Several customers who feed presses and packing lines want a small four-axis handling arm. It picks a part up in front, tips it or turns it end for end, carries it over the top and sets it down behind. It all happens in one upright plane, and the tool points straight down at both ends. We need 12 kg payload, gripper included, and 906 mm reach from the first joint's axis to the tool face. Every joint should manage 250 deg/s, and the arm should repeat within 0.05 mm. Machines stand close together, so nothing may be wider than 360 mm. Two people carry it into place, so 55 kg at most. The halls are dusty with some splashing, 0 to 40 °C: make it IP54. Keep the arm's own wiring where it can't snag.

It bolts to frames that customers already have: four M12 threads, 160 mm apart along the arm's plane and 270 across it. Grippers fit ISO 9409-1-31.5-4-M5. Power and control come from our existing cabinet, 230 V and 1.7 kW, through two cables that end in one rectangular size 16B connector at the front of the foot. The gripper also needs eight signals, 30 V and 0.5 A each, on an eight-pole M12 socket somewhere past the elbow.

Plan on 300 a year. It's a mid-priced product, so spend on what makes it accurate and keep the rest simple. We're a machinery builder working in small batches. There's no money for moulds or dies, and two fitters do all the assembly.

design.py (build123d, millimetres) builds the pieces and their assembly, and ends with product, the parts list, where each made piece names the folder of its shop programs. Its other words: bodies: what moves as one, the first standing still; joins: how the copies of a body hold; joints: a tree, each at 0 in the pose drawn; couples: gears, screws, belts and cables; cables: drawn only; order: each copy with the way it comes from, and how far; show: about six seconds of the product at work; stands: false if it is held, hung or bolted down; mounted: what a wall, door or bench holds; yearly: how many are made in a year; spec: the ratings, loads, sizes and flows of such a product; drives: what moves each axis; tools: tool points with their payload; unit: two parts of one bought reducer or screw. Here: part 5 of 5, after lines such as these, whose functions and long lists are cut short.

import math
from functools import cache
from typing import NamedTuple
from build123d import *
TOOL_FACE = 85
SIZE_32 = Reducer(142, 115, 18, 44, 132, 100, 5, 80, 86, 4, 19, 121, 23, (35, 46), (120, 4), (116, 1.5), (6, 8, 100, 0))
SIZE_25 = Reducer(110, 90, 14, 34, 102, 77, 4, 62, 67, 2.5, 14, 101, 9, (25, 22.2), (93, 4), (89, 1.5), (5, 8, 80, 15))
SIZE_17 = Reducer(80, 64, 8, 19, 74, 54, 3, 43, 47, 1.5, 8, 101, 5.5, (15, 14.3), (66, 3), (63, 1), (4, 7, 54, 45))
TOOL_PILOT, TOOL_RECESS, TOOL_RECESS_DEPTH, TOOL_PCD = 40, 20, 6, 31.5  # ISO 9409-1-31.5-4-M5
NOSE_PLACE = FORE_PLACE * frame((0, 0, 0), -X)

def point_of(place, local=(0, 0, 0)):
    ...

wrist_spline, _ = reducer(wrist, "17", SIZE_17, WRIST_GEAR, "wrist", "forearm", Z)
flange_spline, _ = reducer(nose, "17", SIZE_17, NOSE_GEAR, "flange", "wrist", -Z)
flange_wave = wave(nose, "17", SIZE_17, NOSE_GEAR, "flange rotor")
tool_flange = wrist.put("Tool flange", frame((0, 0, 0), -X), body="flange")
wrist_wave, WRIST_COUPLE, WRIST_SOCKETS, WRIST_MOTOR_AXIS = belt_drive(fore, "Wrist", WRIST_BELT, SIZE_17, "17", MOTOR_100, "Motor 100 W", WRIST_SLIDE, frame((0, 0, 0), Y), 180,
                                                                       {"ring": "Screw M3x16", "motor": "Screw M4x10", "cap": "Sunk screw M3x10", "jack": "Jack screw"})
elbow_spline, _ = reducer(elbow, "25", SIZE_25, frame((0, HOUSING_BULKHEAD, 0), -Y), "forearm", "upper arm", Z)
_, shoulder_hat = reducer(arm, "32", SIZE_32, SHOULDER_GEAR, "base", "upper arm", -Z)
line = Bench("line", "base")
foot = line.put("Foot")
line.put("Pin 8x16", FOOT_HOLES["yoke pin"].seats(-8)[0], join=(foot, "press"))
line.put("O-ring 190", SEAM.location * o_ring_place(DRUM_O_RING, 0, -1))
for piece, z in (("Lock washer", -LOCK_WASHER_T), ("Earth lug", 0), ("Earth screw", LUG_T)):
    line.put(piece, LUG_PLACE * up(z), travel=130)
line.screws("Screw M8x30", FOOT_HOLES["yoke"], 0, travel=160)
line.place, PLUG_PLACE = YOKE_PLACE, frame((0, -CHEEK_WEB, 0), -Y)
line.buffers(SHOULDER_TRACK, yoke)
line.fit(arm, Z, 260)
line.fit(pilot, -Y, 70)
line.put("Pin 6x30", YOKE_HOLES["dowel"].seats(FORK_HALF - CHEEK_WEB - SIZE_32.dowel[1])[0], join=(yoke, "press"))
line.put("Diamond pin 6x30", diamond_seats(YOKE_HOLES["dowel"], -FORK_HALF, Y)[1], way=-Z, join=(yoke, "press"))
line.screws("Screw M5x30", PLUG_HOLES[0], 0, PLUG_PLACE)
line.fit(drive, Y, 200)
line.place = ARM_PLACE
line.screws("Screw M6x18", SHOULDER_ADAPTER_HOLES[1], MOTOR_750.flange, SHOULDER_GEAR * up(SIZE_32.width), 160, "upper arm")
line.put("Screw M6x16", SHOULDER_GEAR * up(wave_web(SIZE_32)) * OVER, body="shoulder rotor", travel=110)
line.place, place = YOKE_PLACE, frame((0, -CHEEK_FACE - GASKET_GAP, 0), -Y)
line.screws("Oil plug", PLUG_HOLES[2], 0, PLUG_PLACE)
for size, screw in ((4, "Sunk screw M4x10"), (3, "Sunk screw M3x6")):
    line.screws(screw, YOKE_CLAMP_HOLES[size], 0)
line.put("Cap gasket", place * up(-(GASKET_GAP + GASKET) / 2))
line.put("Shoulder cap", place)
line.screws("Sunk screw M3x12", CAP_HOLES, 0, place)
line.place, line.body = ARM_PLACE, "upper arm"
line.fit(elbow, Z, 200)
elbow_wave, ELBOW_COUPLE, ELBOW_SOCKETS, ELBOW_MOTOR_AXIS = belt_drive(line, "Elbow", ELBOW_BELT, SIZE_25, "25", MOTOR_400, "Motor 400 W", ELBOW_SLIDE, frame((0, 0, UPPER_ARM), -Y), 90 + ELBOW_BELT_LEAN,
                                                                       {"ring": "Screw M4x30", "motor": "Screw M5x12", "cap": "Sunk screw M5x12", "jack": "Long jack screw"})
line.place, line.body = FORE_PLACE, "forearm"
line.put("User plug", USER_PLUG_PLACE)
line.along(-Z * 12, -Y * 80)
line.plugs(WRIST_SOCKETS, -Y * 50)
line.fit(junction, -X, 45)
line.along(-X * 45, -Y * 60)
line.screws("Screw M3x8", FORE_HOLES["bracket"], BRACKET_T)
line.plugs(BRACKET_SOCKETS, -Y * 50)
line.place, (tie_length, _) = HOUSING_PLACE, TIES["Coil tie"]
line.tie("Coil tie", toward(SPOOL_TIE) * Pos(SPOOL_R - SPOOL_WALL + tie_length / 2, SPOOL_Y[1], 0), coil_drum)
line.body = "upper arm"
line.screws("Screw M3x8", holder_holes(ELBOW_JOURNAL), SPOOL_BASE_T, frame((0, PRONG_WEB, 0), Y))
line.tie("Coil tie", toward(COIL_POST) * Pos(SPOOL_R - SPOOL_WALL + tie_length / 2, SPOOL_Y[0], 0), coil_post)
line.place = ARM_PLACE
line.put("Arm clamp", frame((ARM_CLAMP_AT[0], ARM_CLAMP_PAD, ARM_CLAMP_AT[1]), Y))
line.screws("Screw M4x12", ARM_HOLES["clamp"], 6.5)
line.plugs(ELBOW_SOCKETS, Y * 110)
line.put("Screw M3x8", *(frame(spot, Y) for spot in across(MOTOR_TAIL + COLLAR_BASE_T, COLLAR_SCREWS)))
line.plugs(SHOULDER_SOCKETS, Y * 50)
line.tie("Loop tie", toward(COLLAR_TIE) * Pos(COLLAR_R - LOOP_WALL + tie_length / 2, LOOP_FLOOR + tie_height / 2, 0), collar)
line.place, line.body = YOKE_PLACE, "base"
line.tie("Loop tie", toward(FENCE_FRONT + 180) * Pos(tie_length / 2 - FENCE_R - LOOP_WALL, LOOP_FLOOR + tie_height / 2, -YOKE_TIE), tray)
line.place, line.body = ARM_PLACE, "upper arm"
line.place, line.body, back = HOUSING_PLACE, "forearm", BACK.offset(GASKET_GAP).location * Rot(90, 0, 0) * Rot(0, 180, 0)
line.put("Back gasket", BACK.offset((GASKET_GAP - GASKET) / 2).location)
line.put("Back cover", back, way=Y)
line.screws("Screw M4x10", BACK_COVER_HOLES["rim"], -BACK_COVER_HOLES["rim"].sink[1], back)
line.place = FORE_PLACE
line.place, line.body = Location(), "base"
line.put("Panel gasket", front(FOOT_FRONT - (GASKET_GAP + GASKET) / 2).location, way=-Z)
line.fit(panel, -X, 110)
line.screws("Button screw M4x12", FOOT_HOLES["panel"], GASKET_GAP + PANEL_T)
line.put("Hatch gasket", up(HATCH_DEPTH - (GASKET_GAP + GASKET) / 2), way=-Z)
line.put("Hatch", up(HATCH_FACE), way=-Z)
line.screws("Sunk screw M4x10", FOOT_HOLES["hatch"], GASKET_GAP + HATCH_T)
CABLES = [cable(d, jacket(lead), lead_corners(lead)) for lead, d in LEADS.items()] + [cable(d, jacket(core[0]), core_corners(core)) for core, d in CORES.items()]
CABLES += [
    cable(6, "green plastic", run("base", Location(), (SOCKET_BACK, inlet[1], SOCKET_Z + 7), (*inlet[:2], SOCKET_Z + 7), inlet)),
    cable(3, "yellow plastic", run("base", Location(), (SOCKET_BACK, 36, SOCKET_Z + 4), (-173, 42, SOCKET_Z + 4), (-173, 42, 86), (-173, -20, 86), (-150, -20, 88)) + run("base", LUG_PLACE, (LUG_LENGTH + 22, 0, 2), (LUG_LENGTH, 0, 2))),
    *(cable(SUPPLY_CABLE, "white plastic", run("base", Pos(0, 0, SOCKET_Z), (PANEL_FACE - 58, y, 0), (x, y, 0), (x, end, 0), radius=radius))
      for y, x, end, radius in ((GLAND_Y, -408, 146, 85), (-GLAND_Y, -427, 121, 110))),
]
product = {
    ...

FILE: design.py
    "couples": [
        {"follows": "shoulder rotor", "drive": "shoulder", "ratio": -SIZE_32.ratio, "between": ["Wave generator 32-1", shoulder_hat], "unit": True},
        {"follows": "elbow input", "drive": "elbow", "ratio": SIZE_25.ratio, "between": [elbow_wave, elbow_spline], "unit": True},
        {"follows": "wrist input", "drive": "wrist", "ratio": SIZE_17.ratio, "between": [wrist_wave, wrist_spline], "unit": True},
        {"follows": "flange rotor", "drive": "flange", "ratio": SIZE_17.ratio, "between": [flange_wave, flange_spline], "unit": True},
        ELBOW_COUPLE,
        WRIST_COUPLE,
    ],
    # Rated: the motor's torque x ratio x 0.8 (0.75 behind a belt, 0.7 in size 17). That is within the reducer's mean torque; peak is what it bears in starts and stops.
    # At top speed the motors turn 6000 rpm, and so do the wave generators, but for the elbow's, which its belt slows to 5000.
    "drives": [
        {"joint": "shoulder", "by": ["Motor 750 W stator-1", "Motor 750 W rotor-1"], "rated": 230, "peak": 459, "speed": 297, "brake": True},
        {"joint": "elbow", "by": ["Motor 400 W stator-1", "Motor 400 W rotor-1"], "rated": 115, "peak": 204, "speed": 297, "brake": True},
        {"joint": "wrist", "by": ["Motor 100 W stator-1", "Motor 100 W rotor-1"], "rated": 22, "peak": 37, "speed": 360, "brake": True},
        {"joint": "flange", "by": ["Motor 100 W short stator-1", "Motor 100 W short rotor-1"], "rated": 22, "peak": 37, "speed": 356, "brake": True},
    ],
    "tools": [{"on": tool_flange, "at": point_of(NOSE_PLACE, (0, 0, TOOL_FACE)), "payload_kg": 12}],
    # Rails, all from the controller in its own cabinet (230 V AC, 1.7 kW), through the two cables at the hood:
    #   motors   200 V three-phase and earth, a drive each: shoulder 4.8 A (15 peak) and elbow 2.8 A (9 peak) on 1 mm2, wrist and flange 1.1 A (3.5 peak) on 0.3 mm2; the "power" leads,
    #            on the connector's 16 A poles, and with 15 A plugs at shoulder and elbow, 5 A plugs at wrist and flange
    #   brakes   24 V, 0.3 to 0.5 A each, an output each, on a pair in the same leads; they close when the rail is cut
    #   encoders 5 V, 0.1 A each, and a serial pair each: socket, battery board, then the "encoder" leads; the board's lithium cell keeps their turn count
    #   screens  each serial pair has its own, unbroken from the drive to the encoder's case: a pole in the socket and in each plug, and the board's pours, which
    #            the standoffs, the tray and the panel bond to the frame
    #   user     eight channels of 30 V, 0.5 A: the "user" lead, from the socket to the outlet on the forearm
    #   earth    from the socket to the screw under the foot's deck, and in each power lead to its motor's frame and link; the socket's frame earths the panel
    # Each drive limits its motor's current, and trips on overload or when the thermal sensor in its encoder reports overheating.
    # The stop buttons, on cabinet and pendant, take the torque off the four drives and cut the brakes' rail.
    "cables": CABLES,
    "order": line.steps,
    "show": [
        {"move": {"shoulder": 48, "elbow": 8, "wrist": 34}, "seconds": 1.4},
        {"move": {"shoulder": 62, "elbow": -12, "wrist": 40, "flange": 90}, "seconds": 0.8},
        {"move": {"shoulder": 10, "elbow": -25, "wrist": 105, "flange": 180}, "seconds": 1.1},
        {"move": {"shoulder": -55, "elbow": -150, "wrist": -65, "flange": -180}, "seconds": 1.7},
        {"move": {"shoulder": 0, "elbow": 0, "wrist": 0, "flange": 0}, "seconds": 1.5},
    ],
    "stands": False,
    "mounted": [foot],
    "spec": {"grams": 46000, "ip": 54, "volts": 230, "watts": 1700, "mates": [[tool_flange, f"PCD {TOOL_PCD}"]]},
}
